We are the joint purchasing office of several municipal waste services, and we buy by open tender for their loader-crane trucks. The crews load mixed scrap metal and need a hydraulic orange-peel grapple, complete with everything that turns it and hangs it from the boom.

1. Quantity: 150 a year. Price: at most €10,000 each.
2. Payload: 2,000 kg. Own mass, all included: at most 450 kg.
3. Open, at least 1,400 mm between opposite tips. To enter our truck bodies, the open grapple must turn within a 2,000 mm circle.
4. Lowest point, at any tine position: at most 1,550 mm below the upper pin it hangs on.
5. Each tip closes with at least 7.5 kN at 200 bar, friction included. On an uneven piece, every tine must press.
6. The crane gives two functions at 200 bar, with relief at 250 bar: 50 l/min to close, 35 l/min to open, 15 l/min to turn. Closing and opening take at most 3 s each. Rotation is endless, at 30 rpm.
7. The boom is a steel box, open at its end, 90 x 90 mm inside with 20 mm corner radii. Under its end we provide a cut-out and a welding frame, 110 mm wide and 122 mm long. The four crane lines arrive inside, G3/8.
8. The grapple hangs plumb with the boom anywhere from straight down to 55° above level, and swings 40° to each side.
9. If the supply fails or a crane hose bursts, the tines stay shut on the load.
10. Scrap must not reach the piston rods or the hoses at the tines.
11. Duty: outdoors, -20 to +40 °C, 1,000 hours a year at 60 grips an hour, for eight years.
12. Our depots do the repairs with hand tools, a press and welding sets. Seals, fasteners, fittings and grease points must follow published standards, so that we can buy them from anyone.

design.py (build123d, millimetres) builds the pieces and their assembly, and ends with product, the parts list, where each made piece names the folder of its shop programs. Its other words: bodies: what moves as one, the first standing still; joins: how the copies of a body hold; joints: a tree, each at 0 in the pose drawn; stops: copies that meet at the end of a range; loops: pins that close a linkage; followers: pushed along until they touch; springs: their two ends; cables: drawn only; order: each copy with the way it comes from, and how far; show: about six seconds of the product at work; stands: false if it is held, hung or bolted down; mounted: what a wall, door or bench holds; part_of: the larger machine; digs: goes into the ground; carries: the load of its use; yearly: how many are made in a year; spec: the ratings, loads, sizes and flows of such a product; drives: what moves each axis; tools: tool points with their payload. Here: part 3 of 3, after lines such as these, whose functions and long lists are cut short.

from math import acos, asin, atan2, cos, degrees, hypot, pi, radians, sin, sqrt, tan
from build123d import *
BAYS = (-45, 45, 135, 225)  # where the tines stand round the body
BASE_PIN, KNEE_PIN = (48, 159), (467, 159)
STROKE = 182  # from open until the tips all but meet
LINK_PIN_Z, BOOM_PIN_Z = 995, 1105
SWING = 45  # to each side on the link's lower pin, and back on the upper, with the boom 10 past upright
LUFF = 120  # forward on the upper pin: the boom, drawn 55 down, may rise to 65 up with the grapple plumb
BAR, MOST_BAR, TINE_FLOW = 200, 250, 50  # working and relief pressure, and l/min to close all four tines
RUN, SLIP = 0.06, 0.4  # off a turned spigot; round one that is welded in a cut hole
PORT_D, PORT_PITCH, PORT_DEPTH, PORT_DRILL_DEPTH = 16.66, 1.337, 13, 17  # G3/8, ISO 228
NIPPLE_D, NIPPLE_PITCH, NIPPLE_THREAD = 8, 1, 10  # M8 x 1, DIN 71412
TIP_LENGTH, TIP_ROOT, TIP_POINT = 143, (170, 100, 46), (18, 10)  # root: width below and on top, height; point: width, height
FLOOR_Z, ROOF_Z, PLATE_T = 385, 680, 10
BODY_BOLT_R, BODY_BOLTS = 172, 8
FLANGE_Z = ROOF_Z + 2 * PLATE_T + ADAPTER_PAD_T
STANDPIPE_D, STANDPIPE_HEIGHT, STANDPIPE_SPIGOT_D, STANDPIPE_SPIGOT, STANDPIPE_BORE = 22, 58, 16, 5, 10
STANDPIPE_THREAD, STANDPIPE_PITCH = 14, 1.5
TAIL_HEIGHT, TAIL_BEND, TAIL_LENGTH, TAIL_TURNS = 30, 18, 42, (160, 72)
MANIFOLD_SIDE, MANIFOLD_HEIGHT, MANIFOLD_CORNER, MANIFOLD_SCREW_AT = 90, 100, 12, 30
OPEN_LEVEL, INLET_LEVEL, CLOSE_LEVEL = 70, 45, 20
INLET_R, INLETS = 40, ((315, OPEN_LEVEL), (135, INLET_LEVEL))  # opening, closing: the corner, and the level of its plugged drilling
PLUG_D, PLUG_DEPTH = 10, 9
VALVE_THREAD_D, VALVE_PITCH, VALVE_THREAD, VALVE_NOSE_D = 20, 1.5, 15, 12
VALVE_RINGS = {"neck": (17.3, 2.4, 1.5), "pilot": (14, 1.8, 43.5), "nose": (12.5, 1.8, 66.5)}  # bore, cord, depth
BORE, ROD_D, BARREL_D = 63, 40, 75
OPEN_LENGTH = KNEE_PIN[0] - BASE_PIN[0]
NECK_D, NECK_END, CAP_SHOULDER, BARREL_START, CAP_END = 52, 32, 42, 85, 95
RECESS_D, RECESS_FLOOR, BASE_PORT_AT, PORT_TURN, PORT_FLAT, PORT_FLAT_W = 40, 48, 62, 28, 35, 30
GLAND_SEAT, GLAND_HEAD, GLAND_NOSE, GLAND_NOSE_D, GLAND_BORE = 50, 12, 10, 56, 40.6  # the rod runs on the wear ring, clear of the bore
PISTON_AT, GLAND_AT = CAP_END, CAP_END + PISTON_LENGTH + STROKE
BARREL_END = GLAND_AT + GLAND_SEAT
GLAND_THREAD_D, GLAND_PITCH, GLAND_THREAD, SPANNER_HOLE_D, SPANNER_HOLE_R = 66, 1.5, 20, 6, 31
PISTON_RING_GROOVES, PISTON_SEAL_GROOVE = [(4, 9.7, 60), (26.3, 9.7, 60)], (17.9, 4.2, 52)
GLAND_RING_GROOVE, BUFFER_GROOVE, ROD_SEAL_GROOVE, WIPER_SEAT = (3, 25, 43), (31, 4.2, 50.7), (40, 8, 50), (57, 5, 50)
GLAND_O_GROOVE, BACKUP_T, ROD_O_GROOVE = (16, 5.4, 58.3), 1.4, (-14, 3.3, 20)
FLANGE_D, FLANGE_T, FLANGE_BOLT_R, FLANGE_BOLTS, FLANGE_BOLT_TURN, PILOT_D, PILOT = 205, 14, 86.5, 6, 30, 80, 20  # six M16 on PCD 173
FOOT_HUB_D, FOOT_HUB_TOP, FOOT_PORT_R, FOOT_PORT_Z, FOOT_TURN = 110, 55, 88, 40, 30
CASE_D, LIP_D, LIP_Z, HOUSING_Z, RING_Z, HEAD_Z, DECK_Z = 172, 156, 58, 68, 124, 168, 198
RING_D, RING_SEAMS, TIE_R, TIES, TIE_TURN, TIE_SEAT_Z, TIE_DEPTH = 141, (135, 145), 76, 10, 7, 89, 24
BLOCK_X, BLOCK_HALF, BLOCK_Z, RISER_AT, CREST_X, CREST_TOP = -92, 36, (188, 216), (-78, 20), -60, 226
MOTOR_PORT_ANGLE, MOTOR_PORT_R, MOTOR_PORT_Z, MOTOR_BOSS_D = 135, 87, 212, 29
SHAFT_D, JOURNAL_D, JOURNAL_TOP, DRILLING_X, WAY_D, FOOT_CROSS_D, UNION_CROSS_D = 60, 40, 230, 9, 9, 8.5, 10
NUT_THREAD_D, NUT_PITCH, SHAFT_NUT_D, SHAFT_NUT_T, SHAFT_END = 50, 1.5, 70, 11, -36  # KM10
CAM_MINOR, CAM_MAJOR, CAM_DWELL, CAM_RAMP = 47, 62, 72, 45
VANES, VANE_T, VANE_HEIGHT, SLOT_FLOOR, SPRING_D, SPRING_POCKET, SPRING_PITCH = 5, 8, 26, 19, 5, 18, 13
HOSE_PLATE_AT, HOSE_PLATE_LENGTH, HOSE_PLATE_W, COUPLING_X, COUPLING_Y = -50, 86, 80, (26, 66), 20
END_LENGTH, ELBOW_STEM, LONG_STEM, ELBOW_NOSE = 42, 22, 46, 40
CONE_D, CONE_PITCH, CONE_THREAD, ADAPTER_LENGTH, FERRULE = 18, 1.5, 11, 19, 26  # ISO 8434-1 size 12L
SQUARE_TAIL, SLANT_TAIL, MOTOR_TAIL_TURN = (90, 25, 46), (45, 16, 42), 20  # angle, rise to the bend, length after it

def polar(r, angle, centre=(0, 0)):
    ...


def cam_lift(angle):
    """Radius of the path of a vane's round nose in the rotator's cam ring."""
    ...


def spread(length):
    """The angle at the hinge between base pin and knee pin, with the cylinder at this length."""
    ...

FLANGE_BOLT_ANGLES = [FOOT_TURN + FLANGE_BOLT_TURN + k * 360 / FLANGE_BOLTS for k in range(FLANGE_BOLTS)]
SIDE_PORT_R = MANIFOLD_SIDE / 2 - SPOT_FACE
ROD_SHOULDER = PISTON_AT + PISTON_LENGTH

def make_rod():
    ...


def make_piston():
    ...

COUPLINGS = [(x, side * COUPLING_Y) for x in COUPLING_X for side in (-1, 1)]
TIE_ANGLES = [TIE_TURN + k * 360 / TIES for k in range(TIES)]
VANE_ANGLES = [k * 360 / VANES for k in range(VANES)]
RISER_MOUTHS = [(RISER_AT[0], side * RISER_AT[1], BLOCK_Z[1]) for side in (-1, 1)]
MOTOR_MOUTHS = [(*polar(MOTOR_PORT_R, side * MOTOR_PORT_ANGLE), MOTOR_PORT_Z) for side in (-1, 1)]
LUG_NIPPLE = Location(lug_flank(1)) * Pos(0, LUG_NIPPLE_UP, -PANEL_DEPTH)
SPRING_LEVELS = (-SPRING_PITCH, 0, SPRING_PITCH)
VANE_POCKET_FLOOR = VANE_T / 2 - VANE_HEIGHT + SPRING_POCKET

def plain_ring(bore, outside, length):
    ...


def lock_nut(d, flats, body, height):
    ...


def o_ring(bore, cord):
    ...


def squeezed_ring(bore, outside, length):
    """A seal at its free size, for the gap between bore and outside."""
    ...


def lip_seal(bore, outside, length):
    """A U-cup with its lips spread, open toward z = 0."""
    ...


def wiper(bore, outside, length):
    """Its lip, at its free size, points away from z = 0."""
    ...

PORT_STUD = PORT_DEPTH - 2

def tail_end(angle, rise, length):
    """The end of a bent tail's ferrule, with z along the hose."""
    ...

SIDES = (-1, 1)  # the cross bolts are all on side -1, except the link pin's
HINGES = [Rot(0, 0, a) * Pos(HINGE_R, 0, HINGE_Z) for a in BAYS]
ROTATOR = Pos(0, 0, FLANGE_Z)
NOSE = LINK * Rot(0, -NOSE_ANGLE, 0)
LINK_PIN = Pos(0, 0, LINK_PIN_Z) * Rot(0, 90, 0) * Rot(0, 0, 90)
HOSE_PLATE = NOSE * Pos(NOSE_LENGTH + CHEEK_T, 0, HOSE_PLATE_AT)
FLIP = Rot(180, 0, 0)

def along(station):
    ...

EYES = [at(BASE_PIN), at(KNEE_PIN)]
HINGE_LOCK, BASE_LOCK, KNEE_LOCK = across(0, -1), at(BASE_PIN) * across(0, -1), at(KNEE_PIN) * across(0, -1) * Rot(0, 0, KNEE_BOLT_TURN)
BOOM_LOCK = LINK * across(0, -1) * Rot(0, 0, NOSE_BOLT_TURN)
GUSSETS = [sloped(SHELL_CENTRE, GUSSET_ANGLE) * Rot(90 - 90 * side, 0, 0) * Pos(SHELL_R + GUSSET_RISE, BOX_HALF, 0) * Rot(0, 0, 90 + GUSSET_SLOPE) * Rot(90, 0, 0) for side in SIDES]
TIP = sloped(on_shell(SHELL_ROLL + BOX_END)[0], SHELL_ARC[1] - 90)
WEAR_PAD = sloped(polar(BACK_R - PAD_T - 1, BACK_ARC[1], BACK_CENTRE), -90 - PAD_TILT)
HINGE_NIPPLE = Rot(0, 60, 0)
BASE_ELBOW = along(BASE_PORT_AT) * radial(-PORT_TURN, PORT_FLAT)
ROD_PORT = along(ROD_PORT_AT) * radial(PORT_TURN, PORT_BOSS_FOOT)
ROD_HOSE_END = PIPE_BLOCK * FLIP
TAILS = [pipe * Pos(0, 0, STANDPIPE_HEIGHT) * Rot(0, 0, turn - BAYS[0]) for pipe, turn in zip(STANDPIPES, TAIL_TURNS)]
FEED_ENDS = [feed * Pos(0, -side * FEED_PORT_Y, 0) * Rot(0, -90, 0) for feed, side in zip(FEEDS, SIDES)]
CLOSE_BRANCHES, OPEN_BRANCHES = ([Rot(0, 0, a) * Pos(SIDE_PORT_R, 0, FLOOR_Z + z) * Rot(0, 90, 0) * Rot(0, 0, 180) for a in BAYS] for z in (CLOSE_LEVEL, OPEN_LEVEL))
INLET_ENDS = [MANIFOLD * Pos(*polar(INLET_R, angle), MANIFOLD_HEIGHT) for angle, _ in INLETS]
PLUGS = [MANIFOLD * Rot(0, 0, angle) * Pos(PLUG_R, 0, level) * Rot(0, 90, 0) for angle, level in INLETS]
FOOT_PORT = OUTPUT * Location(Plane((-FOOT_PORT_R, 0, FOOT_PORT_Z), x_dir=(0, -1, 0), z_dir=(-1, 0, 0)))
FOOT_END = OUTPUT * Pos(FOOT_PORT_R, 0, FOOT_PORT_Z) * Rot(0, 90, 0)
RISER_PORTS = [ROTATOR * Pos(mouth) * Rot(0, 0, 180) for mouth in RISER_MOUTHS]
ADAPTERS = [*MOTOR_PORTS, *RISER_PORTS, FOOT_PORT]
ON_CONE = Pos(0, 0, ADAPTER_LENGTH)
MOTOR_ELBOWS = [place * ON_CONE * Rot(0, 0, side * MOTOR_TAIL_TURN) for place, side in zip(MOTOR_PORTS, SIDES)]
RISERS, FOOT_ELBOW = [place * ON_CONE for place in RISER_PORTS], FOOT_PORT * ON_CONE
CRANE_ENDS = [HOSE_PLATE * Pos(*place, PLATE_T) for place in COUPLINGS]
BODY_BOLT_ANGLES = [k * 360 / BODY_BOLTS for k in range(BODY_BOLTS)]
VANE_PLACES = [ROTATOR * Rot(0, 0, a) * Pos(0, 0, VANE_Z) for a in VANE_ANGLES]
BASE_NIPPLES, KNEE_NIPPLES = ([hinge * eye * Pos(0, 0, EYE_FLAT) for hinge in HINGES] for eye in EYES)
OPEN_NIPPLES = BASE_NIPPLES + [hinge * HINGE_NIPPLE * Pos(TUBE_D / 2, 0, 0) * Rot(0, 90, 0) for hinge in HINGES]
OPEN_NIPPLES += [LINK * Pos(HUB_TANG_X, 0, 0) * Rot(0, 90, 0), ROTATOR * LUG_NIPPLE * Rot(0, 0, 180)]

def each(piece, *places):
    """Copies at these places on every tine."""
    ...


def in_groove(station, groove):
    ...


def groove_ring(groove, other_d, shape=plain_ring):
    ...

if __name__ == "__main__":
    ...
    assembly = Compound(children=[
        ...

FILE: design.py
        *each(plain_ring(GLAND_O_GROOVE[2], BORE, BACKUP_T), along(GLAND_AT + sum(GLAND_O_GROOVE[:2]) - BACKUP_T)),  # Backup ring
        *each(groove_ring(GLAND_RING_GROOVE, ROD_D + RUN), in_groove(GLAND_AT, GLAND_RING_GROOVE)),  # Rod wear ring
        *each(groove_ring(BUFFER_GROOVE, ROD_D, squeezed_ring), in_groove(GLAND_AT, BUFFER_GROOVE)),  # Buffer seal
        *each(groove_ring(ROD_SEAL_GROOVE, ROD_D, lip_seal), in_groove(GLAND_AT, ROD_SEAL_GROOVE)),  # Rod seal
        *each(wiper(ROD_D, WIPER_SEAT[2], WIPER_SEAT[1]), along(GLAND_AT + WIPER_SEAT[0])),  # Rod wiper
        *each(make_rod(), along(ROD_SHOULDER)),  # Rod
        *each(o_ring(20, 2.5), along(ROD_SHOULDER + ROD_O_GROOVE[0] + ROD_O_GROOVE[1] / 2)),  # Piston O-ring
        *each(make_piston(), along(PISTON_AT)),  # Piston
        *each(groove_ring(PISTON_SEAL_GROOVE, BORE, squeezed_ring), in_groove(PISTON_AT, PISTON_SEAL_GROOVE)),  # Piston seal
        *each(groove_ring(PISTON_RING_GROOVES[0], BORE - RUN), *[in_groove(PISTON_AT, groove) for groove in PISTON_RING_GROOVES]),  # Piston wear ring
        *each(lock_nut(20, 30, 18, 24), along(PISTON_AT) * FLIP),  # Piston nut
    ])


# ================================================================ the product
RED, BLACK, STEEL, ZINC = "#d8202a paint", "black paint", "steel", "zinc steel"
S355, WEAR, PIN_STEEL, BUSH_STEEL = "structural steel S355", "wear steel 450 HB", "alloy steel 42CrMo4", "case-hardening steel 16MnCr5"
ROTATOR_NAME = "hydraulic vane rotator, 6 t, 450 cm3, 250 bar, with flange and two oil ways"
TINES = range(1, len(BAYS) + 1)
UP, DOWN = [0, 0, 1], [0, 0, -1]


def made(material, finish, *names, folder=None, **more):
    return {name: {"folder": folder or name.lower().replace(" ", "_"), "material": material, "finish": finish, **more} for name in names}


def thread(male, d, pitch, start, end):
    return {"male": male, "d": d, "pitch": pitch, "from": list(start), "to": list(end)}


def stud(d, pitch, length):
    return [thread(True, d, pitch, (0, 0, 0), (0, 0, -length))]


def tapped_port(mouth, way, depth=PORT_DEPTH):
    return thread(False, PORT_D, PORT_PITCH, mouth, Vector(mouth) + Vector(way) * depth)


def fitting(name, grams, finish=ZINC, length=PORT_STUD):
    return {"bought": name, "material": "steel", "finish": finish, "grams": grams, "threads": stud(PORT_D, PORT_PITCH, length)}


def swivel(name, grams):
    return {"bought": name, "material": "steel", "finish": BLACK, "grams": grams, "threads": [thread(False, CONE_D, CONE_PITCH, (0, 0, 0), (0, 0, 2 - CONE_THREAD))]}


def seal(name, material, grams, finish="black rubber", **more):
    return {"bought": name, "material": material, "finish": finish, "grams": grams, **more}


def rotator_part(grams, material="steel", finish=STEEL, **more):
    return {"bought": ROTATOR_NAME, "material": material, "finish": finish, "grams": grams, **more}


def copy(name, k, which=1, per_tine=1):
    return f"{name}-{(k - 1) * per_tine + which}"


def copies(name, k, per_tine):
    return [copy(name, k, which + 1, per_tine) for which in range(per_tine)]


def every(name, count):
    return copies(name, 1, count)


def point(place, *local):
    return [round(v, 3) for v in (place * Pos(*local)).position]


def way(place, *local):
    return [round(v, 5) for v in (place * Pos(*local)).position - place.position]


def put(names, come_from, travel):
    return {"put": [names] if isinstance(names, str) else names, "from": come_from, "travel": travel}


def led_in(name, *moves):
    return {"put": [name], "path": list(moves)}


def first(name):
    return {"put": [name]}


def stretched(*names):
    """Seals and split rings are opened or folded to go into their grooves."""
    return [{"put": [name], "in_place": "opened"} for name in names]


HUB_NIPPLE, LUG_NIPPLE_NUMBER = len(OPEN_NIPPLES) - 1, len(OPEN_NIPPLES)


def greaser(n):
    """A nipple and its cap."""
    return [f"Grease nipple-{n}", f"Nipple cap-{n}" if n <= len(OPEN_NIPPLES) else f"Knee nipple cap-{n - len(OPEN_NIPPLES)}"]

def eye_parts(k, end):
    """What the base eye (end 1) or the rod eye (end 2) carries."""
    n = 2 * (k - 1) + end
    return copies("Eye bush", n, 2), copies("Pin wiper", n, 2), *greaser(k + (end - 1) * len(OPEN_NIPPLES))


def eye_copies(k, end):
    bushes, wipers, nipple, cap = eye_parts(k, end)
    return [copy("Eye", k, end, 2), *bushes, *wipers, nipple, cap]


GLAND_SEALS = ("Gland O-ring", "Backup ring", "Rod wear ring", "Buffer seal", "Rod seal")
TINE_PLATES = ("Shell", "Back strip", "Cover", "Belly plate", "Rib", "Wear pad")
VANE_SPRINGS = {vane: copies(name, n + 1, 3) for name, vanes in (("Rotator vane spring", (1, 3, 4)), ("Rotator pressed vane spring", (2, 5))) for n, vane in enumerate(vanes)}
ROTATOR_CASE = [f"Rotator {name}-1" for name in ("head", "cam ring", "housing", "pressure seal", "dust seal", "lower bush", "upper bush", "thrust bearing")]
ROTATOR_CASE += every("Rotator tie screw", TIES) + every("Rotator dowel", 2) + every("Rotator O-ring", 2) + every("Rotator shaft seal", 3)
ROTATOR_OUTPUT = [f"Rotator {name}-1" for name in ("shaft", "flange", "tab washer", "shaft nut", "thrust washer", "thrust pad")]
ROTATOR_OUTPUT += every("Rotator foot seal", 3) + every("Rotator plug", 2) + sum(VANE_SPRINGS.values(), [])
FEED_BLOCKS, VALVE_SEALS = ["Feed block-1", "Far feed block-1"], [f"Valve {name} ring-1" for name in VALVE_RINGS]

bodies = {
    "boom nose": ["Boom plate-1"],
    "link": ["Link hub-1", *every("Link leg", 2), *every("Link bush", 2), *every("Link wiper", 2), "Link pin-1", "Collar-1", "Collar screw-1", "Collar nut-1", *greaser(HUB_NIPPLE)],
    "rotator": ROTATOR_CASE + every("Port adapter", 4) + every("Motor elbow", 2) + every("Riser elbow", 2) + every("Lug bush", 2) + every("Lug wiper", 2) + greaser(LUG_NIPPLE_NUMBER),
    "body": ROTATOR_OUTPUT + FEED_BLOCKS + VALVE_SEALS + ["Port adapter-5", "Foot elbow-1", "Foot hose end-1", "Adapter pad-1", "Adapter disc-1", "Top plate-1", "Bottom plate-1", "Manifold-1", "Check valve-1"],
    **{f"vane {n}": [f"Rotator vane-{n}"] for n in VANE_SPRINGS},
}
for name, count in (("Flange screw", FLANGE_BOLTS), ("Flange nut", FLANGE_BOLTS), ("Body bolt", BODY_BOLTS), ("Body nut", BODY_BOLTS), ("Branch elbow", len(BAYS)), ("Long branch elbow", len(BAYS)), ("Hose end", 4)):
    bodies["body"] += every(name, count)
for name in ("Pad dowel", "Standpipe", "Hose tail", "Manifold screw", "Plug"):
    bodies["body"] += every(name, 2)

joints = [
    {"name": "upper swing", "type": "hinge", "on": "boom nose", "moves": "link", "at": [0, 0, BOOM_PIN_Z], "axis": [0, -1, 0], "range": [-SWING, LUFF], "holds_by": "load"},
    {"name": "lower swing", "type": "hinge", "on": "link", "moves": "rotator", "at": [0, 0, LINK_PIN_Z], "axis": [1, 0, 0], "range": [-SWING, SWING], "holds_by": "load"},
    {"name": "rotation", "type": "hinge", "on": "rotator", "moves": "body", "at": [0, 0, FLANGE_Z], "axis": UP},
]
stops = [
    {"joint": "upper swing", "at": LUFF, "between": ["Link hub-1", "Nose web-1"]},
    {"joint": "upper swing", "at": -SWING, "between": ["Link leg-1", "Nose web-1"]},
    *[{"joint": "lower swing", "at": side * SWING, "between": ["Rotator head-1", "Link hub-1"]} for side in SIDES],
]
followers, vane_springs = [], []
for n, (place, angle) in enumerate(zip(VANE_PLACES, VANE_ANGLES), 1):
    travel = [round(r - VANE_T / 2 - cam_lift(angle), 2) for r in (CAM_MINOR, CAM_MAJOR + 0.2)]
    joints.append({"name": f"vane {n}", "type": "slide", "on": "body", "moves": f"vane {n}", "at": point(place, SLOT_FLOOR, 0, 0), "axis": way(place, 1, 0, 0), "range": travel})
    followers.append({"joint": f"vane {n}", "between": [f"Rotator vane-{n}", "Rotator cam ring-1"], "toward": 1})
    for spring, z in zip(VANE_SPRINGS[n], SPRING_LEVELS):
        vane_springs.append({"copy": spring, "from": ["body", point(place, SLOT_FLOOR, 0, z)], "to": [f"vane {n}", point(place, cam_lift(angle) + VANE_POCKET_FLOOR, 0, z)]})

# All welds are MAG fillets, but for the bevelled seams at the hinge tubes, port bosses and link legs, the full butt seam of each barrel, and TIG at the pipes.
# Those on barrels, pipes and feed blocks are oil-tight. The beads are not drawn
# Bosses, legs and collar are welded on ground mandrels, clear of the faces that the bushes run against. A fixture holds a tine's cover, strips and shell, whose side plates show no slots.
joins = [[f"Nose plate-{n}", other, "weld"] for n in (1, 2) for other in ("Boom plate-1", "Nose web-1")]
joins += [["Nose lock boss-1", "Nose plate-1", "weld"], ["Nose boss-1", "Nose plate-2", "weld"], ["Hose plate-1", "Boom plate-1", "weld"], ["Adapter pad-1", "Adapter disc-1", "weld"]]
joins += [["Collar-1", "Link leg-2", "weld"]]
for n in (1, 2):
    joins += [[f"Link leg-{n}", "Link hub-1", "weld"], [f"Link bush-{n}", "Link hub-1", "press"], [FEED_BLOCKS[n - 1], f"Cheek-{n}", "weld"], [f"Standpipe-{n}", FEED_BLOCKS[n - 1], "weld"]]
    joins += [[f"Link wiper-{n}", f"Link bush-{n}", "press"], [f"Lug bush-{n}", "Rotator head-1", "press"], [f"Lug wiper-{n}", f"Lug bush-{n}", "press"], [f"Pad dowel-{n}", "Adapter pad-1", "press"]]
joins += [["Rotator dust seal-1", "Rotator housing-1", "press"], ["Rotator lower bush-1", "Rotator housing-1", "press"], ["Rotator upper bush-1", "Rotator head-1", "press"]]
joins += [["Rotator thrust bearing-1", "Rotator housing-1", "press"]]  # its washer is only held by the load, and its rollers run free
joins += [[name, "Rotator cam ring-1", "press"] for name in every("Rotator dowel", 2)]
joins += [[*greaser(n)[::-1], "snap"] for n in range(1, len(OPEN_NIPPLES + KNEE_NIPPLES) + 1)]

SHUT_LENGTH = OPEN_LENGTH + STROKE
CLOSE = round(degrees(spread(SHUT_LENGTH) - spread(OPEN_LENGTH)), 2)
PISTON_AREA = pi * BORE**2 / 4
SHUT_LEVER = hypot(*BASE_PIN) * hypot(*KNEE_PIN) * sin(spread(SHUT_LENGTH)) / SHUT_LENGTH  # the shortest of the stroke
RAM_NEWTONS = round(PISTON_AREA * BAR / 10, -3)
ROTATOR_NM_PER_BAR = (CAM_MAJOR**2 - CAM_MINOR**2) * (HEAD_Z - RING_Z) / 1e4
drives = [{"joint": "rotation", "by": ["Rotator cam ring-1", "Rotator shaft-1"], "rated": round(ROTATOR_NM_PER_BAR * BAR * 0.9, -1), "peak": round(ROTATOR_NM_PER_BAR * MOST_BAR * 0.9, -1), "speed": 180}]
loops, arm_steps, hang_steps, body_steps = [], [], [], []

for k, hinge in zip(TINES, HINGES):
    out, back = way(hinge, 1, 0, 0), way(hinge, -1, 0, 0)
    toward = [way(hinge, 0, side, 0) for side in SIDES]
    cheeks, plates, gussets, bushes = (copies(name, k, 2) for name in ("Cheek", "Side plate", "Gusset", "Hinge bush"))
    tube, shell, tip, barrel, cap, rod, gland, piston = (copy(name, k) for name in ("Hinge tube", "Shell", "Tip", "Barrel", "Cylinder base", "Rod", "Gland", "Piston"))
    hinge_bosses, base_bosses, knee_bosses = ([copy(f"{name} lock boss", k), copy(f"{name} boss", k)] for name in ("Hinge", "Base", "Knee"))
    screws = [copy("Base pin screw", k), copy("Knee pin screw", k)]
    nuts, eyes, hinge_wipers, wear_rings = (copies(name, k, 2) for name in ("Cross nut", "Eye", "Hinge wiper", "Piston wear ring"))
    port_boss, pipe, pipe_block, *hose_ends = (copy(name, k) for name in ("Port boss", "Pipe", "Pipe block", "Cylinder elbow", "Rod hose end"))
    tube_nipple, tube_cap = greaser(len(BAYS) + k)
    strips = [copy("Corner strip", (k - 2) % len(BAYS) + 1), copy("Corner strip", k)]

    bodies["body"] += [*cheeks, strips[1], *hinge_bosses, *base_bosses, screws[0], nuts[0], *(copy(name, k) for name in ("Hinge pin", "Hinge pin screw", "Hinge pin nut", "Base pin"))]
    bodies[f"tine {k}"] = [*plates, *gussets, *bushes, *hinge_wipers, *knee_bosses, tube, tip, tube_nipple, tube_cap, screws[1], nuts[1], *(copy(name, k) for name in (*TINE_PLATES, "Knee pin"))]
    bodies[f"barrel {k}"] = [barrel, cap, gland, port_boss, pipe, pipe_block, *hose_ends, *eye_copies(k, 1), *(copy(name, k) for name in (*GLAND_SEALS, "Rod wiper"))]
    bodies[f"rod {k}"] = [rod, piston, *wear_rings, *eye_copies(k, 2), *(copy(name, k) for name in ("Piston O-ring", "Piston seal", "Piston nut", "Nipple guard"))]

    base_pin, knee_pin = point(hinge * EYES[0], 0, 0, 0), point(hinge * EYES[1], 0, 0, 0)
    joints += [
        {"name": f"tine {k}", "type": "hinge", "on": "body", "moves": f"tine {k}", "at": point(hinge, 0, 0, 0), "axis": toward[1], "range": [0, CLOSE]},
        {"name": f"barrel {k}", "type": "hinge", "on": "body", "moves": f"barrel {k}", "at": base_pin, "axis": toward[1]},
        {"name": f"ram {k}", "type": "slide", "on": f"barrel {k}", "moves": f"rod {k}", "at": point(hinge * along(GLAND_AT), 0, 0, 0), "axis": out, "range": [0, STROKE]},
    ]
    loops.append({"between": [f"rod {k}", f"tine {k}"], "at": knee_pin, "axis": toward[1]})
    for joint, shut in ((f"ram {k}", STROKE), (f"tine {k}", CLOSE)):
        stops += [{"joint": joint, "at": 0, "between": [piston, cap]}, {"joint": joint, "at": shut, "between": [piston, gland]}]
    # The four rams share one valve and one holding valve, so oil passes freely between them; they pull with 0.6 of their push
    drives.append({"joint": f"ram {k}", "by": [barrel, rod], "rated": RAM_NEWTONS, "peak": RAM_NEWTONS * MOST_BAR / BAR, "speed": round(TINE_FLOW * 1e6 / 60 / len(BAYS) / PISTON_AREA), "brake": True})

    for n in (0, 1):
        joins += [[cheeks[n], other, "weld"] for other in ("Bottom plate-1", "Top plate-1", strips[n], hinge_bosses[n], base_bosses[n])]
        joins += [[plates[n], other, "weld"] for other in (tube, tip, knee_bosses[n], gussets[n], *(copy(name, k) for name in TINE_PLATES))]
        joins += [[gussets[n], shell, "weld"], [bushes[n], tube, "press"], [hinge_wipers[n], bushes[n], "press"]]
        for bush_copy, wiper_copy in zip(*eye_parts(k, n + 1)[:2]):
            joins += [[bush_copy, eyes[n], "press"], [wiper_copy, bush_copy, "press"]]
    joins += [[strips[1], plate, "weld"] for plate in ("Bottom plate-1", "Top plate-1")]
    # The box's inner and outer flanges run unbroken: a fillet across each end of the belly plate's lap, and of the pad beside its drain.
    joins += [[copy("Belly plate", k), shell, "weld"], [copy("Wear pad", k), copy("Back strip", k), "weld"], [copy("Wear pad", k), tip, "weld"]]
    joins += [[tip, shell, "weld"], [cap, barrel, "weld"], [cap, eyes[0], "weld"], [rod, eyes[1], "weld"], [copy("Nipple guard", k), eyes[1], "weld"], [copy("Rod wiper", k), gland, "press"]]
    joins += [[port_boss, barrel, "weld"], [pipe, port_boss, "weld"], [pipe, pipe_block, "weld"], [pipe_block, cap, "weld"]]

    def fitted_eye(end):
        eye_bushes, wipers, nipple, nipple_cap = eye_parts(k, end)
        return [put(name, side, 30) for pair in (eye_bushes, wipers) for name, side in zip(pair, toward)] + [put(nipple, UP, 30), put(nipple_cap, UP, 30)]

    def bolted(screw_name, nut_name, lock):
        return [put(screw_name, way(hinge * lock, 0, 1, 0), 70), put(nut_name, way(hinge * lock, 0, -1, 0), 18)]

    for n in (0, 1):
        body_steps += [
            {"group": cheeks[n].lower(), "steps": [first(cheeks[n]), put(hinge_bosses[n], toward[n], 20), put(base_bosses[n], toward[1 - n], 50)]},
            put("@" + cheeks[n].lower(), UP, 320),
        ]
    arm_steps += [
        {"group": f"box {k}", "steps": [
            first(plates[0]), put(tube, toward[1], 20), put(copy("Rib", k), toward[1], 20), put(plates[1], toward[1], 20), *[put(name, side, 35) for name, side in zip(knee_bosses, toward)],
            put(copy("Belly plate", k), DOWN, 60), put(copy("Back strip", k), out, 150), put(copy("Wear pad", k), way(hinge * WEAR_PAD, 0, 0, 1), 40),
        ]},
        {"group": f"tine {k}", "steps": [
            first(f"@box {k}"), put(shell, way(hinge, -1, 0, -6), 600), put(copy("Cover", k), UP, 40), put(tip, way(hinge * TIP, 1, 0, 1), 80),
            *[put(name, way(hinge * place, 0, 0, 1), 120) for name, place in zip(gussets, GUSSETS)],
            *[put(name, side, 40) for pair in (bushes, hinge_wipers) for name, side in zip(pair, toward)], *[put(name, way(hinge * HINGE_NIPPLE, 1, 0, 0), 50) for name in (tube_nipple, tube_cap)],
        ]},
        {"group": f"pipe {k}", "steps": [first(pipe), put(pipe_block, back, 15), put(port_boss, out, 15)]},
        {"group": f"barrel {k}", "steps": [
            first(barrel), put(cap, back, 20), put(eyes[0], back, 30), put(f"@pipe {k}", way(hinge * ROD_PORT, 0, 0, 1), 20), *fitted_eye(1),
            *[put(name, way(hinge * place, 0, 0, 1), 20) for name, place in zip(hose_ends, (BASE_ELBOW, ROD_HOSE_END))],
        ]},
        {"group": f"gland {k}", "steps": [first(gland), *stretched(*(copy(name, k) for name in GLAND_SEALS)), put(copy("Rod wiper", k), out, 10)]},
        {"group": f"piston {k}", "steps": [first(piston), *stretched(copy("Piston seal", k), *wear_rings)]},
        {"group": f"rod {k}", "steps": [
            first(rod), put(eyes[1], out, 30), put(copy("Nipple guard", k), UP, 10), *fitted_eye(2),
            put(f"@gland {k}", back, 330), *stretched(copy("Piston O-ring", k)), put(f"@piston {k}", back, 80), put(copy("Piston nut", k), back, 40),
        ]},
        {"group": f"cylinder {k}", "steps": [first(f"@barrel {k}"), put(f"@rod {k}", out, 320)]},
        {"group": f"arm {k}", "steps": [first(f"@tine {k}"), put(f"@cylinder {k}", back, 600), put(copy("Knee pin", k), toward[0], 200), *bolted(screws[1], nuts[1], KNEE_LOCK)]},
    ]
    hang_steps += [put(f"@arm {k}", out, 200), put(copy("Hinge pin", k), toward[0], 230), put(copy("Hinge pin nut", k), toward[0], 50), put(copy("Hinge pin screw", k), UP, 85)]
    hang_steps += [put(copy("Base pin", k), toward[0], 200), *bolted(screws[0], nuts[0], BASE_LOCK)]


def screwed_in(name, places, travel=20):
    return [put(f"{name}-{n}", way(place, 0, 0, 1), travel) for n, place in enumerate(places, 1)]


order = [
    first("Bottom plate-1"), *body_steps,
    *[put(f"Corner strip-{k}", [*polar(1, a + 45), 0], 150) for k, a in zip(TINES, BAYS)],
    put(FEED_BLOCKS, UP, 60), put(every("Standpipe", 2), UP, 20), put("Top plate-1", UP, 70),
    {"group": "valve", "steps": [first("Check valve-1"), *stretched(*VALVE_SEALS)]},
    {"group": "manifold", "steps": [
        first("Manifold-1"), *screwed_in("Plug", PLUGS, 15), put("@valve", UP, 80),
        *screwed_in("Branch elbow", OPEN_BRANCHES), *screwed_in("Long branch elbow", CLOSE_BRANCHES),
    ]},
    put("@manifold", UP, 320), put(every("Manifold screw", 2), UP, 320), *screwed_in("Hose end", INLET_ENDS + FEED_ENDS, 15),
    *arm_steps, *hang_steps,
    {"group": "adapter", "steps": [first("Adapter pad-1"), put(every("Pad dowel", 2), DOWN, 20), put("Adapter disc-1", DOWN, 25)]},
    {"group": "rotator", "steps": [
        {"put": ROTATOR_CASE + ROTATOR_OUTPUT + every("Rotator vane", VANES)}, put("@adapter", DOWN, 50),
        *[put(f"{name}-{n}", [side, 0, 0], 40) for name in ("Lug bush", "Lug wiper") for n, side in enumerate(SIDES, 1)], *[put(name, way(LUG_NIPPLE, 0, 0, 1), 25) for name in greaser(LUG_NIPPLE_NUMBER)],
        *[put(f"Flange nut-{n}", [*polar(1, angle), 0], 50) for n, angle in enumerate(FLANGE_BOLT_ANGLES, 1)], put(every("Flange screw", FLANGE_BOLTS), DOWN, 80),
        *screwed_in("Port adapter", ADAPTERS), *screwed_in("Foot elbow", [FOOT_ELBOW]), *screwed_in("Foot hose end", [FOOT_END]), *screwed_in("Motor elbow", MOTOR_ELBOWS),
    ]},
    put("@rotator", UP, 80), put(every("Body bolt", BODY_BOLTS), UP, 50),
    *[led_in(f"Body nut-{n}", [0, 0, -21], [*polar(80, angle), 0], [0, 0, 120]) for n, angle in enumerate(BODY_BOLT_ANGLES, 1)], *screwed_in("Hose tail", TAILS),
    {"group": "link", "steps": [
        first("Link hub-1"), *[put(f"Link leg-{n}", [side, 0, 0], 20) for n, side in enumerate(SIDES, 1)], put("Collar-1", [1, 0, 0], 30),
        *[put(f"{name}-{n}", [0, side, 0], 40) for name in ("Link bush", "Link wiper") for n, side in enumerate(SIDES, 1)], *[put(name, [1, 0, 0], 20) for name in greaser(HUB_NIPPLE)],
    ]},
    put("@link", UP, 90), put("Link pin-1", [-1, 0, 0], 160), put("Collar screw-1", way(LINK_PIN, 0, 1, 0), 70), put("Collar nut-1", way(LINK_PIN, 0, -1, 0), 20),
    *screwed_in("Riser elbow", RISERS, CONE_THREAD),
    {"group": "nose", "steps": [
        first("Nose plate-1"), put("Nose web-1", [0, 1, 0], 20), put("Nose plate-2", [0, 1, 0], 20), put("Nose lock boss-1", [0, -1, 0], 20), put("Nose boss-1", [0, 1, 0], 20),
        put("Boom plate-1", way(NOSE, 1, 0, 0), 20), put("Hose plate-1", way(NOSE, 1, 0, 0), 20), *screwed_in("Bulkhead coupling", CRANE_ENDS, 30),
    ]},
    put("@nose", way(NOSE, 1, 0, 0), 150), put("Boom pin-1", [0, -1, 0], 200), put("Boom pin screw-1", way(BOOM_LOCK, 0, 1, 0), 85), put("Boom pin nut-1", way(BOOM_LOCK, 0, -1, 0), 20),
]


def leaves(body, place):
    return [body, point(place, 0, 0, END_LENGTH), way(place, 0, 0, 1)]


def enters(body, place):
    return [body, point(place, 0, 0, END_LENGTH), way(place, 0, 0, -1)]


def at_elbow(body, place, sign, stem=ELBOW_STEM, nose=ELBOW_NOSE):
    return [body, point(place, nose, 0, stem), way(place, sign, 0, 0)]


def at_tail(body, place, tail, sign):
    end = place * tail_end(*tail)
    return [body, point(end, 0, 0, 0), way(end, 0, 0, sign)]


def hose(d, *through):
    return {"d": d, "finish": "black rubber", "through": list(through)}


# Oil: the crane's valve gives two functions at 200 bar. Its spools centre by spring and shut all four lines; each line has a 250 bar relief and a refill check.
#   Its stop button dumps the pump.
#   Turning, 15 l/min: couplings 1 and 2 -> crane hoses -> motor elbows -> the rotator's cam ring.
#   Tines, 50 l/min to close and 35 to open: couplings 3 and 4 -> crane hoses -> riser elbows -> the rotator's shaft -> feed hoses -> standpipes -> short hoses -> manifold.
#   Closing passes the counterbalance valve's check to four branch hoses and the cylinders' bases; opening pilots that valve, and goes by four more to the rod ports.
#   The shut opening line keeps open tines up. A prised tine or warm oil lifts the counterbalance valve's relief at 250 bar, and the oil leaves by the line's relief:
#   the valve's spring room is vented to the air, so pressure in that line doesn't add to its setting.
# There is nothing electric.
# Compact hose, ISO 11237 R19, 280 bar: 3/8 bends to radius 65, and 1/4 to 50.
MAIN_HOSE_D, FEED_HOSE_D, BRANCH_HOSE_D = 16, 21, 14  # 3/8, 3/8 in its guard, and 1/4
BUNDLE_GUARD_D, PAIR_GUARD_D, HOSE_GUARD_D, BUNDLE_START = 54, 40, 26, 75  # spiral guards round four, two and one of the crane hoses
# The crane hoses' slack: the loop's centre x and z, its radius, and y at its side and at its bottom.
RISER_LOOP, MOTOR_LOOP = (-274, 988, 74, 9, 10), (-258, 990, 74, 14, 52)
# The branch hoses' slack, which the shut cylinder takes up: a point from the hinge, and the way there
BASE_BOW, ROD_BOW = ((-70, -12, 100), (1, -0.2, 0.55)), ((-78, 16, 146), (1, 0.2, 0))


def hanging(loop, side):
    x, z, r, high, low = loop
    return ["link", [x - r, side * high, z], [0, side * (low - high) / 4 / r, -1]], ["rotator", [x, side * low, z - r], [1, side * (low - high) / r, 0]]


def gathered(x, y):
    """A coupling's hose where it enters the guard."""
    return leaves("boom nose", HOSE_PLATE * Pos((x + sum(COUPLING_X) / 2) / 2, y / 2, PLATE_T + BUNDLE_START))


bundle_end = [(a + b) / 2 for a, b in zip(hanging(RISER_LOOP, 0)[0][1], hanging(MOTOR_LOOP, 0)[0][1])]
cables = [
    hose(BUNDLE_GUARD_D, gathered(sum(COUPLING_X) / 2, 0), ["link", bundle_end, DOWN]),
    hose(PAIR_GUARD_D, *hanging(RISER_LOOP, 0), at_tail("rotator", ROTATOR * Pos(RISER_AT[0], 0, BLOCK_Z[1]) * Rot(0, 0, 180) * ON_CONE, SQUARE_TAIL, -1)),
]
for n, side in enumerate(SIDES):
    motor_end = at_tail("rotator", MOTOR_ELBOWS[n], SLANT_TAIL, -1)
    cables += [
        hose(MAIN_HOSE_D, leaves("boom nose", CRANE_ENDS[n]), gathered(*COUPLINGS[n]), *hanging(MOTOR_LOOP, side), motor_end),
        hose(HOSE_GUARD_D, *hanging(MOTOR_LOOP, side), motor_end),
        hose(MAIN_HOSE_D, leaves("boom nose", CRANE_ENDS[n + 2]), gathered(*COUPLINGS[n + 2]), *hanging(RISER_LOOP, side), at_tail("rotator", RISERS[n], SQUARE_TAIL, -1)),
        hose(MAIN_HOSE_D, leaves("body", FEED_ENDS[n]), enters("body", INLET_ENDS[n])),
    ]
cables += [
    hose(FEED_HOSE_D, at_tail("body", FOOT_ELBOW, SQUARE_TAIL, 1), ["body", [-28, -148, 746], [1, -0.15, -0.1]], at_elbow("body", TAILS[0], -1, TAIL_HEIGHT, TAIL_LENGTH)),
    hose(FEED_HOSE_D, leaves("body", FOOT_END), ["body", [193, 58, 758], [0.77, -0.64, 0]], ["body", [214, -17, 753], [-0.28, -0.96, -0.1]], at_elbow("body", TAILS[1], -1, TAIL_HEIGHT, TAIL_LENGTH)),
]
for k, hinge, closing, opening in zip(TINES, HINGES, CLOSE_BRANCHES, OPEN_BRANCHES):
    base_bow, rod_bow = (["body", point(hinge, *place), way(hinge, *heading)] for place, heading in (BASE_BOW, ROD_BOW))
    cables += [
        hose(BRANCH_HOSE_D, at_elbow("body", closing, 1, LONG_STEM), base_bow, at_elbow(f"barrel {k}", hinge * BASE_ELBOW, -1)),
        hose(BRANCH_HOSE_D, at_elbow("body", opening, 1), rod_bow, enters(f"barrel {k}", hinge * ROD_HOSE_END)),
    ]


def in_port(fitting_place):
    return point(fitting_place, 0, 0, -PORT_STUD - 3)


def oil(start, end):
    return {"of": "hydraulic oil", "bar": MOST_BAR, "in": start, "out": end, "bore": 6}


# Into both ends of a cylinder, and through the rotator's two ways.
flows = [oil(in_port(HINGES[0] * BASE_ELBOW), point(HINGES[0] * along(RECESS_FLOOR + 8), 0, 0, 0))]
flows += [oil(in_port(HINGES[0] * ROD_HOSE_END), point(HINGES[0] * along(GLAND_AT - 10), 0, (BORE + ROD_D) / 4, 0))]
flows += [oil(in_port(riser), in_port(foot)) for riser, foot in zip(RISER_PORTS, (FOOT_PORT, FOOT_END))]

manifold_threads = [tapped_port((*polar(SIDE_PORT_R, a), z), (*polar(-1, a), 0)) for a in (0, 90, 180, 270) for z in (CLOSE_LEVEL, OPEN_LEVEL)]
manifold_threads += [tapped_port((*polar(INLET_R, angle), MANIFOLD_HEIGHT), DOWN) for angle, _ in INLETS]
head_threads = [tapped_port(mouth, DOWN) for mouth in RISER_MOUTHS] + [tapped_port(mouth, (*polar(-1, side * MOTOR_PORT_ANGLE), 0)) for mouth, side in zip(MOTOR_MOUTHS, SIDES)]
head_threads += [thread(False, NIPPLE_D, NIPPLE_PITCH, point(LUG_NIPPLE, 0, 0, 0), point(LUG_NIPPLE, 0, 0, -NIPPLE_D))]
head_threads += [thread(False, 10, 1.5, (*polar(TIE_R, a), HEAD_Z), (*polar(TIE_R, a), HEAD_Z + TIE_DEPTH)) for a in TIE_ANGLES]
shaft_threads = [thread(True, NUT_THREAD_D, NUT_PITCH, (0, 0, -PILOT), (0, 0, SHAFT_END))]
shaft_threads += [thread(False, PLUG_D, 1, (side * DRILLING_X, 0, SHAFT_END), (side * DRILLING_X, 0, SHAFT_END + PLUG_DEPTH)) for side in SIDES]
GLAND_THREAD_START = BARREL_END - BARREL_START - GLAND_THREAD
PAYLOAD_KG, TIP_NEWTONS = 2000, 31000
GREASED = 0.88  # what pins and seals leave of a cylinder's work


def rams_at(stroke):
    return {f"ram {k}": stroke for k in TINES}


product = {
    "name": "Four-tine orange-peel scrap grapple",
    "yearly": 150,
    "pieces": {
        **made(S355, BLACK, "Boom plate", "Nose plate", "Nose web", "Hose plate", "Link hub", "Link leg", "Collar", "Adapter pad", "Adapter disc"),
        **made(S355, BLACK, "Nose boss", folder="hinge_boss"),
        **made(S355, BLACK, "Nose lock boss", folder="hinge_lock_boss"),
        **made(S355, RED, "Top plate", "Bottom plate", "Cheek", "Corner strip", "Hinge boss", "Hinge lock boss", "Base boss", "Base lock boss", "Feed block", "Far feed block"),
        **made(S355, RED, "Standpipe", threads=[thread(True, STANDPIPE_D, STANDPIPE_PITCH, (0, 0, STANDPIPE_HEIGHT), (0, 0, STANDPIPE_HEIGHT - STANDPIPE_THREAD))]),
        **made(S355, ZINC, "Manifold", threads=manifold_threads),
        **made(WEAR, RED, "Side plate", "Shell", "Back strip", "Wear pad", "Tip"),
        **made(S355, RED, "Cover", "Belly plate", "Rib", "Gusset", "Hinge tube", "Knee boss", "Knee lock boss", "Eye", "Nipple guard", "Cylinder base", "Port boss", "Pipe", "Pipe block"),
        **made(S355, RED, "Barrel", threads=[thread(False, GLAND_THREAD_D, GLAND_PITCH, (0, 0, GLAND_THREAD_START + GLAND_THREAD), (0, 0, GLAND_THREAD_START))]),
        **made("steel C45", RED, "Gland", threads=[thread(True, GLAND_THREAD_D, GLAND_PITCH, (0, 0, GLAND_SEAT), (0, 0, GLAND_SEAT - GLAND_THREAD))]),
        **made("steel C45", STEEL, "Piston"),
        **made("steel C45", "chrome", "Rod"),
        **made(PIN_STEEL, RED, "Hinge pin", "Base pin", "Knee pin"),
        **made(PIN_STEEL, BLACK, "Boom pin", "Link pin"),
        **made(BUSH_STEEL, STEEL, "Hinge bush", "Eye bush"),
        **made(BUSH_STEEL, STEEL, "Link bush", folder="hinge_bush"),
        **made(BUSH_STEEL, STEEL, "Lug bush", folder="eye_bush"),
        "Rotator head": rotator_part(9500, "ductile iron", BLACK, threads=head_threads),
        "Rotator cam ring": rotator_part(1800, finish=BLACK),
        "Rotator housing": rotator_part(6800, "ductile iron", BLACK),
        "Rotator tie screw": rotator_part(70, finish=BLACK, threads=[thread(True, 10, 1.5, (0, 0, -68), (0, 0, -100))]),
        "Rotator dowel": rotator_part(14, "spring steel"),
        "Rotator O-ring": rotator_part(2, "rubber NBR", "black rubber"),
        "Rotator shaft seal": rotator_part(3, "TPU", "blue plastic"),
        "Rotator foot seal": rotator_part(3, "TPU", "blue plastic"),
        "Rotator pressure seal": rotator_part(6, "TPU", "blue plastic"),
        "Rotator dust seal": rotator_part(8, "rubber NBR", "black rubber"),
        "Rotator lower bush": rotator_part(80, "phosphor bronze", "bronze"),
        "Rotator upper bush": rotator_part(35, "phosphor bronze", "bronze"),
        "Rotator thrust pad": rotator_part(150, "phosphor bronze", "bronze"),
        "Rotator thrust bearing": rotator_part(175),
        "Rotator thrust washer": rotator_part(105),
        "Rotator shaft": rotator_part(5800, threads=shaft_threads),
        "Rotator plug": rotator_part(8, finish=ZINC, threads=stud(PLUG_D, 1, PLUG_DEPTH - 2)),
        "Rotator tab washer": rotator_part(15),
        "Rotator shaft nut": rotator_part(150, threads=[thread(False, NUT_THREAD_D, NUT_PITCH, (0, 0, 0), (0, 0, SHAFT_NUT_T))]),
        "Rotator flange": rotator_part(7400, finish=BLACK, threads=[tapped_port((side * FOOT_PORT_R, 0, FOOT_PORT_Z), (-side, 0, 0)) for side in SIDES]),
        "Rotator vane": rotator_part(60),
        "Rotator vane spring": rotator_part(1, "spring steel"),
        "Rotator pressed vane spring": rotator_part(1, "spring steel"),
        "Check valve": {"bought": "counterbalance valve cartridge M20 x 1.5, vented to the air: check, relief set to 250 bar, pilot 4:1, 60 l/min, 350 bar", "material": "steel", "finish": ZINC, "grams": 220, "threads": stud(VALVE_THREAD_D, VALVE_PITCH, VALVE_THREAD - 2)},
        **{f"Valve {name} ring": {"bought": f"ORING {bore:g}x{cord:g}", "material": "rubber NBR"} for name, (bore, cord, _) in VALVE_RINGS.items()},
        "Plug": {"bought": "screw plug M10 x 1 with a captive seal, 400 bar", "material": "steel", "finish": ZINC, "grams": 8, "threads": stud(PLUG_D, 1, PLUG_DEPTH - 2)},
        "Bulkhead coupling": fitting("straight hose fitting G3/8 with a long stud, 330 bar", 120, BLACK, PLATE_T + 14),
        "Hose end": fitting("straight hose fitting G3/8, 330 bar", 100),
        "Rod hose end": fitting("straight hose fitting G3/8, 330 bar", 100),
        "Foot hose end": fitting("straight hose fitting G3/8, 330 bar, black", 100, BLACK),
        "Cylinder elbow": fitting("positionable elbow hose fitting G3/8, 330 bar", 120),
        "Branch elbow": fitting("positionable elbow hose fitting G3/8, 330 bar", 120),
        "Long branch elbow": fitting("long positionable elbow hose fitting G3/8, stem 46, 330 bar", 150),

        "Port adapter": {
            "bought": "stud adapter G3/8 to 12L with a captive seal, 400 bar", "material": "steel", "finish": BLACK, "grams": 55,
            "threads": stud(PORT_D, PORT_PITCH, PORT_STUD) + [thread(True, CONE_D, CONE_PITCH, (0, 0, ADAPTER_LENGTH), (0, 0, ADAPTER_LENGTH - CONE_THREAD))],
        },
        "Motor elbow": swivel("45 degree hose fitting with swivel nut M18 x 1.5, 12L, with restrictor, 330 bar", 100),
        "Riser elbow": swivel("90 degree hose fitting with swivel nut M18 x 1.5, 12L, 330 bar", 100),
        "Foot elbow": swivel("90 degree hose fitting with swivel nut M18 x 1.5, 12L, 330 bar", 100),
        "Hose tail": {"bought": "90 degree hose tail with swivel nut M22 x 1.5, 15L", "material": "steel", "finish": RED, "grams": 100, "threads": [thread(False, STANDPIPE_D, STANDPIPE_PITCH, (0, 0, 0), (0, 0, 2 - STANDPIPE_THREAD))]},
        "Grease nipple": {"bought": "grease nipple DIN 71412 A M8 x 1", "material": "steel", "finish": ZINC, "grams": 5, "threads": stud(NIPPLE_D, NIPPLE_PITCH, 5.5)},
        **{name: seal("grease nipple cap with strap", "TPE", 1, "yellow plastic") for name in ("Nipple cap", "Knee nipple cap")},
        **{name: seal("metal-cased pin wiper 30 x 38 x 3", "TPU", 4) for name in ("Pin wiper", "Lug wiper")},
        **{name: seal("metal-cased pin wiper 40 x 48 x 3", "TPU", 5) for name in ("Hinge wiper", "Link wiper")},
        "Rod wiper": seal("metal-cased rod wiper 40 x 50 x 5", "TPU", 10),
        "Rod seal": seal("U-cup rod seal 40 x 50 x 8", "TPU", 6, "blue plastic"),
        "Buffer seal": seal("buffer seal 40 x 50.7 x 4.2", "TPU", 4, "orange plastic"),
        "Piston seal": seal("double-acting piston seal 63 x 52 x 4.2", "TPU", 5, "blue plastic"),
        "Rod wear ring": seal("split wear ring of PTFE-bronze guide strip 24.8 x 1.5, for rod 40", "PTFE", 10, "brown plastic", flexible=True),
        "Piston wear ring": seal("split wear ring of PTFE-bronze guide strip 9.5 x 1.5, for bore 63", "PTFE", 6, "brown plastic", flexible=True),
        "Backup ring": seal("split backup ring 58 x 63 x 1.4", "PTFE", 1, "white plastic", flexible=True),
        "Gland O-ring": {"bought": "ORING 58x3", "material": "rubber NBR"},
        "Piston O-ring": {"bought": "ORING 20x2.5", "material": "rubber NBR"},
        "Pad dowel": {"bought": "ISO2338 10x30"},
        "Piston nut": {"bought": "ISO7040 M20"},
        "Boom pin screw": {"bought": "ISO4762 M10x80", "finish": BLACK},
        "Boom pin nut": {"bought": "ISO7040 M10", "finish": BLACK},
        "Hinge pin screw": {"bought": "ISO4762 M10x80", "finish": RED},
        "Hinge pin nut": {"bought": "ISO7040 M10", "finish": RED},
        "Collar screw": {"bought": "ISO4762 M8x60", "finish": BLACK},
        "Collar nut": {"bought": "ISO7040 M8", "finish": BLACK},
        "Base pin screw": {"bought": "ISO4762 M8x60", "finish": RED},
        "Knee pin screw": {"bought": "ISO4762 M8x65", "finish": RED},
        "Cross nut": {"bought": "ISO7040 M8", "finish": RED},
        "Flange screw": {"bought": "ISO4762 M16x70", "finish": BLACK},
        "Flange nut": {"bought": "ISO7040 M16", "finish": BLACK},
        "Body bolt": {"bought": "ISO4017 M12x40", "finish": BLACK},
        "Body nut": {"bought": "ISO7040 M12", "finish": RED},
        "Manifold screw": {"bought": "ISO4762 M8x110"},  # set with threadlocker, as the glands are
    },
    "bodies": bodies,
    "joins": joins,
    "joints": joints,
    "stops": stops,
    "loops": loops,
    "followers": followers,
    "springs": vane_springs,
    "drives": drives,
    # The load lies in the four shut shells; here a quarter hangs on each tip, which asks more of the rams
    "tools": [{"on": copy("Tip", k), "at": point(hinge * TIP, TIP_LENGTH, 0, 0), "payload_kg": PAYLOAD_KG / len(BAYS)} for k, hinge in zip(TINES, HINGES)],
    "cables": cables,
    "order": order,
    "show": [
        {"move": rams_at(STROKE), "seconds": 2.7},
        {"move": {"rotation": 90, "upper swing": 10, "lower swing": -8}, "seconds": 0.8},
        {"move": {"rotation": 180, "upper swing": 0, "lower swing": 0}, "seconds": 0.8},
        {"move": rams_at(0), "seconds": 2.3},
    ],
    "carries": [{"on": every("Shell", len(BAYS)), "newtons": round(PAYLOAD_KG * 9.81, -2)}],
    "digs": [name for k in TINES for name in bodies[f"tine {k}"]],
    "stands": False,
    "mounted": ["Boom plate-1"],
    "part_of": "truck loader crane",
    "spec": {
        "grams": 380000,
        "flows": flows,
        "loads": [{"in": "Barrel-1", "bar": MOST_BAR}, {"on": "Tip-1", "newtons": TIP_NEWTONS, "way": way(HINGES[0] * TIP, 0, 0, 1), "at": point(HINGES[0] * TIP, TIP_LENGTH, 0, 0)}],
        "work": [{"drive": "ram 1", "by": "fluid", "out": "tine 1", "travel": CLOSE, "newtons": round(RAM_NEWTONS * SHUT_LEVER * GREASED, -5), "rated": RAM_NEWTONS}],
        "mates": [["Adapter pad-1", f"PCD {2 * FLANGE_BOLT_R:g}"]],
    },
}
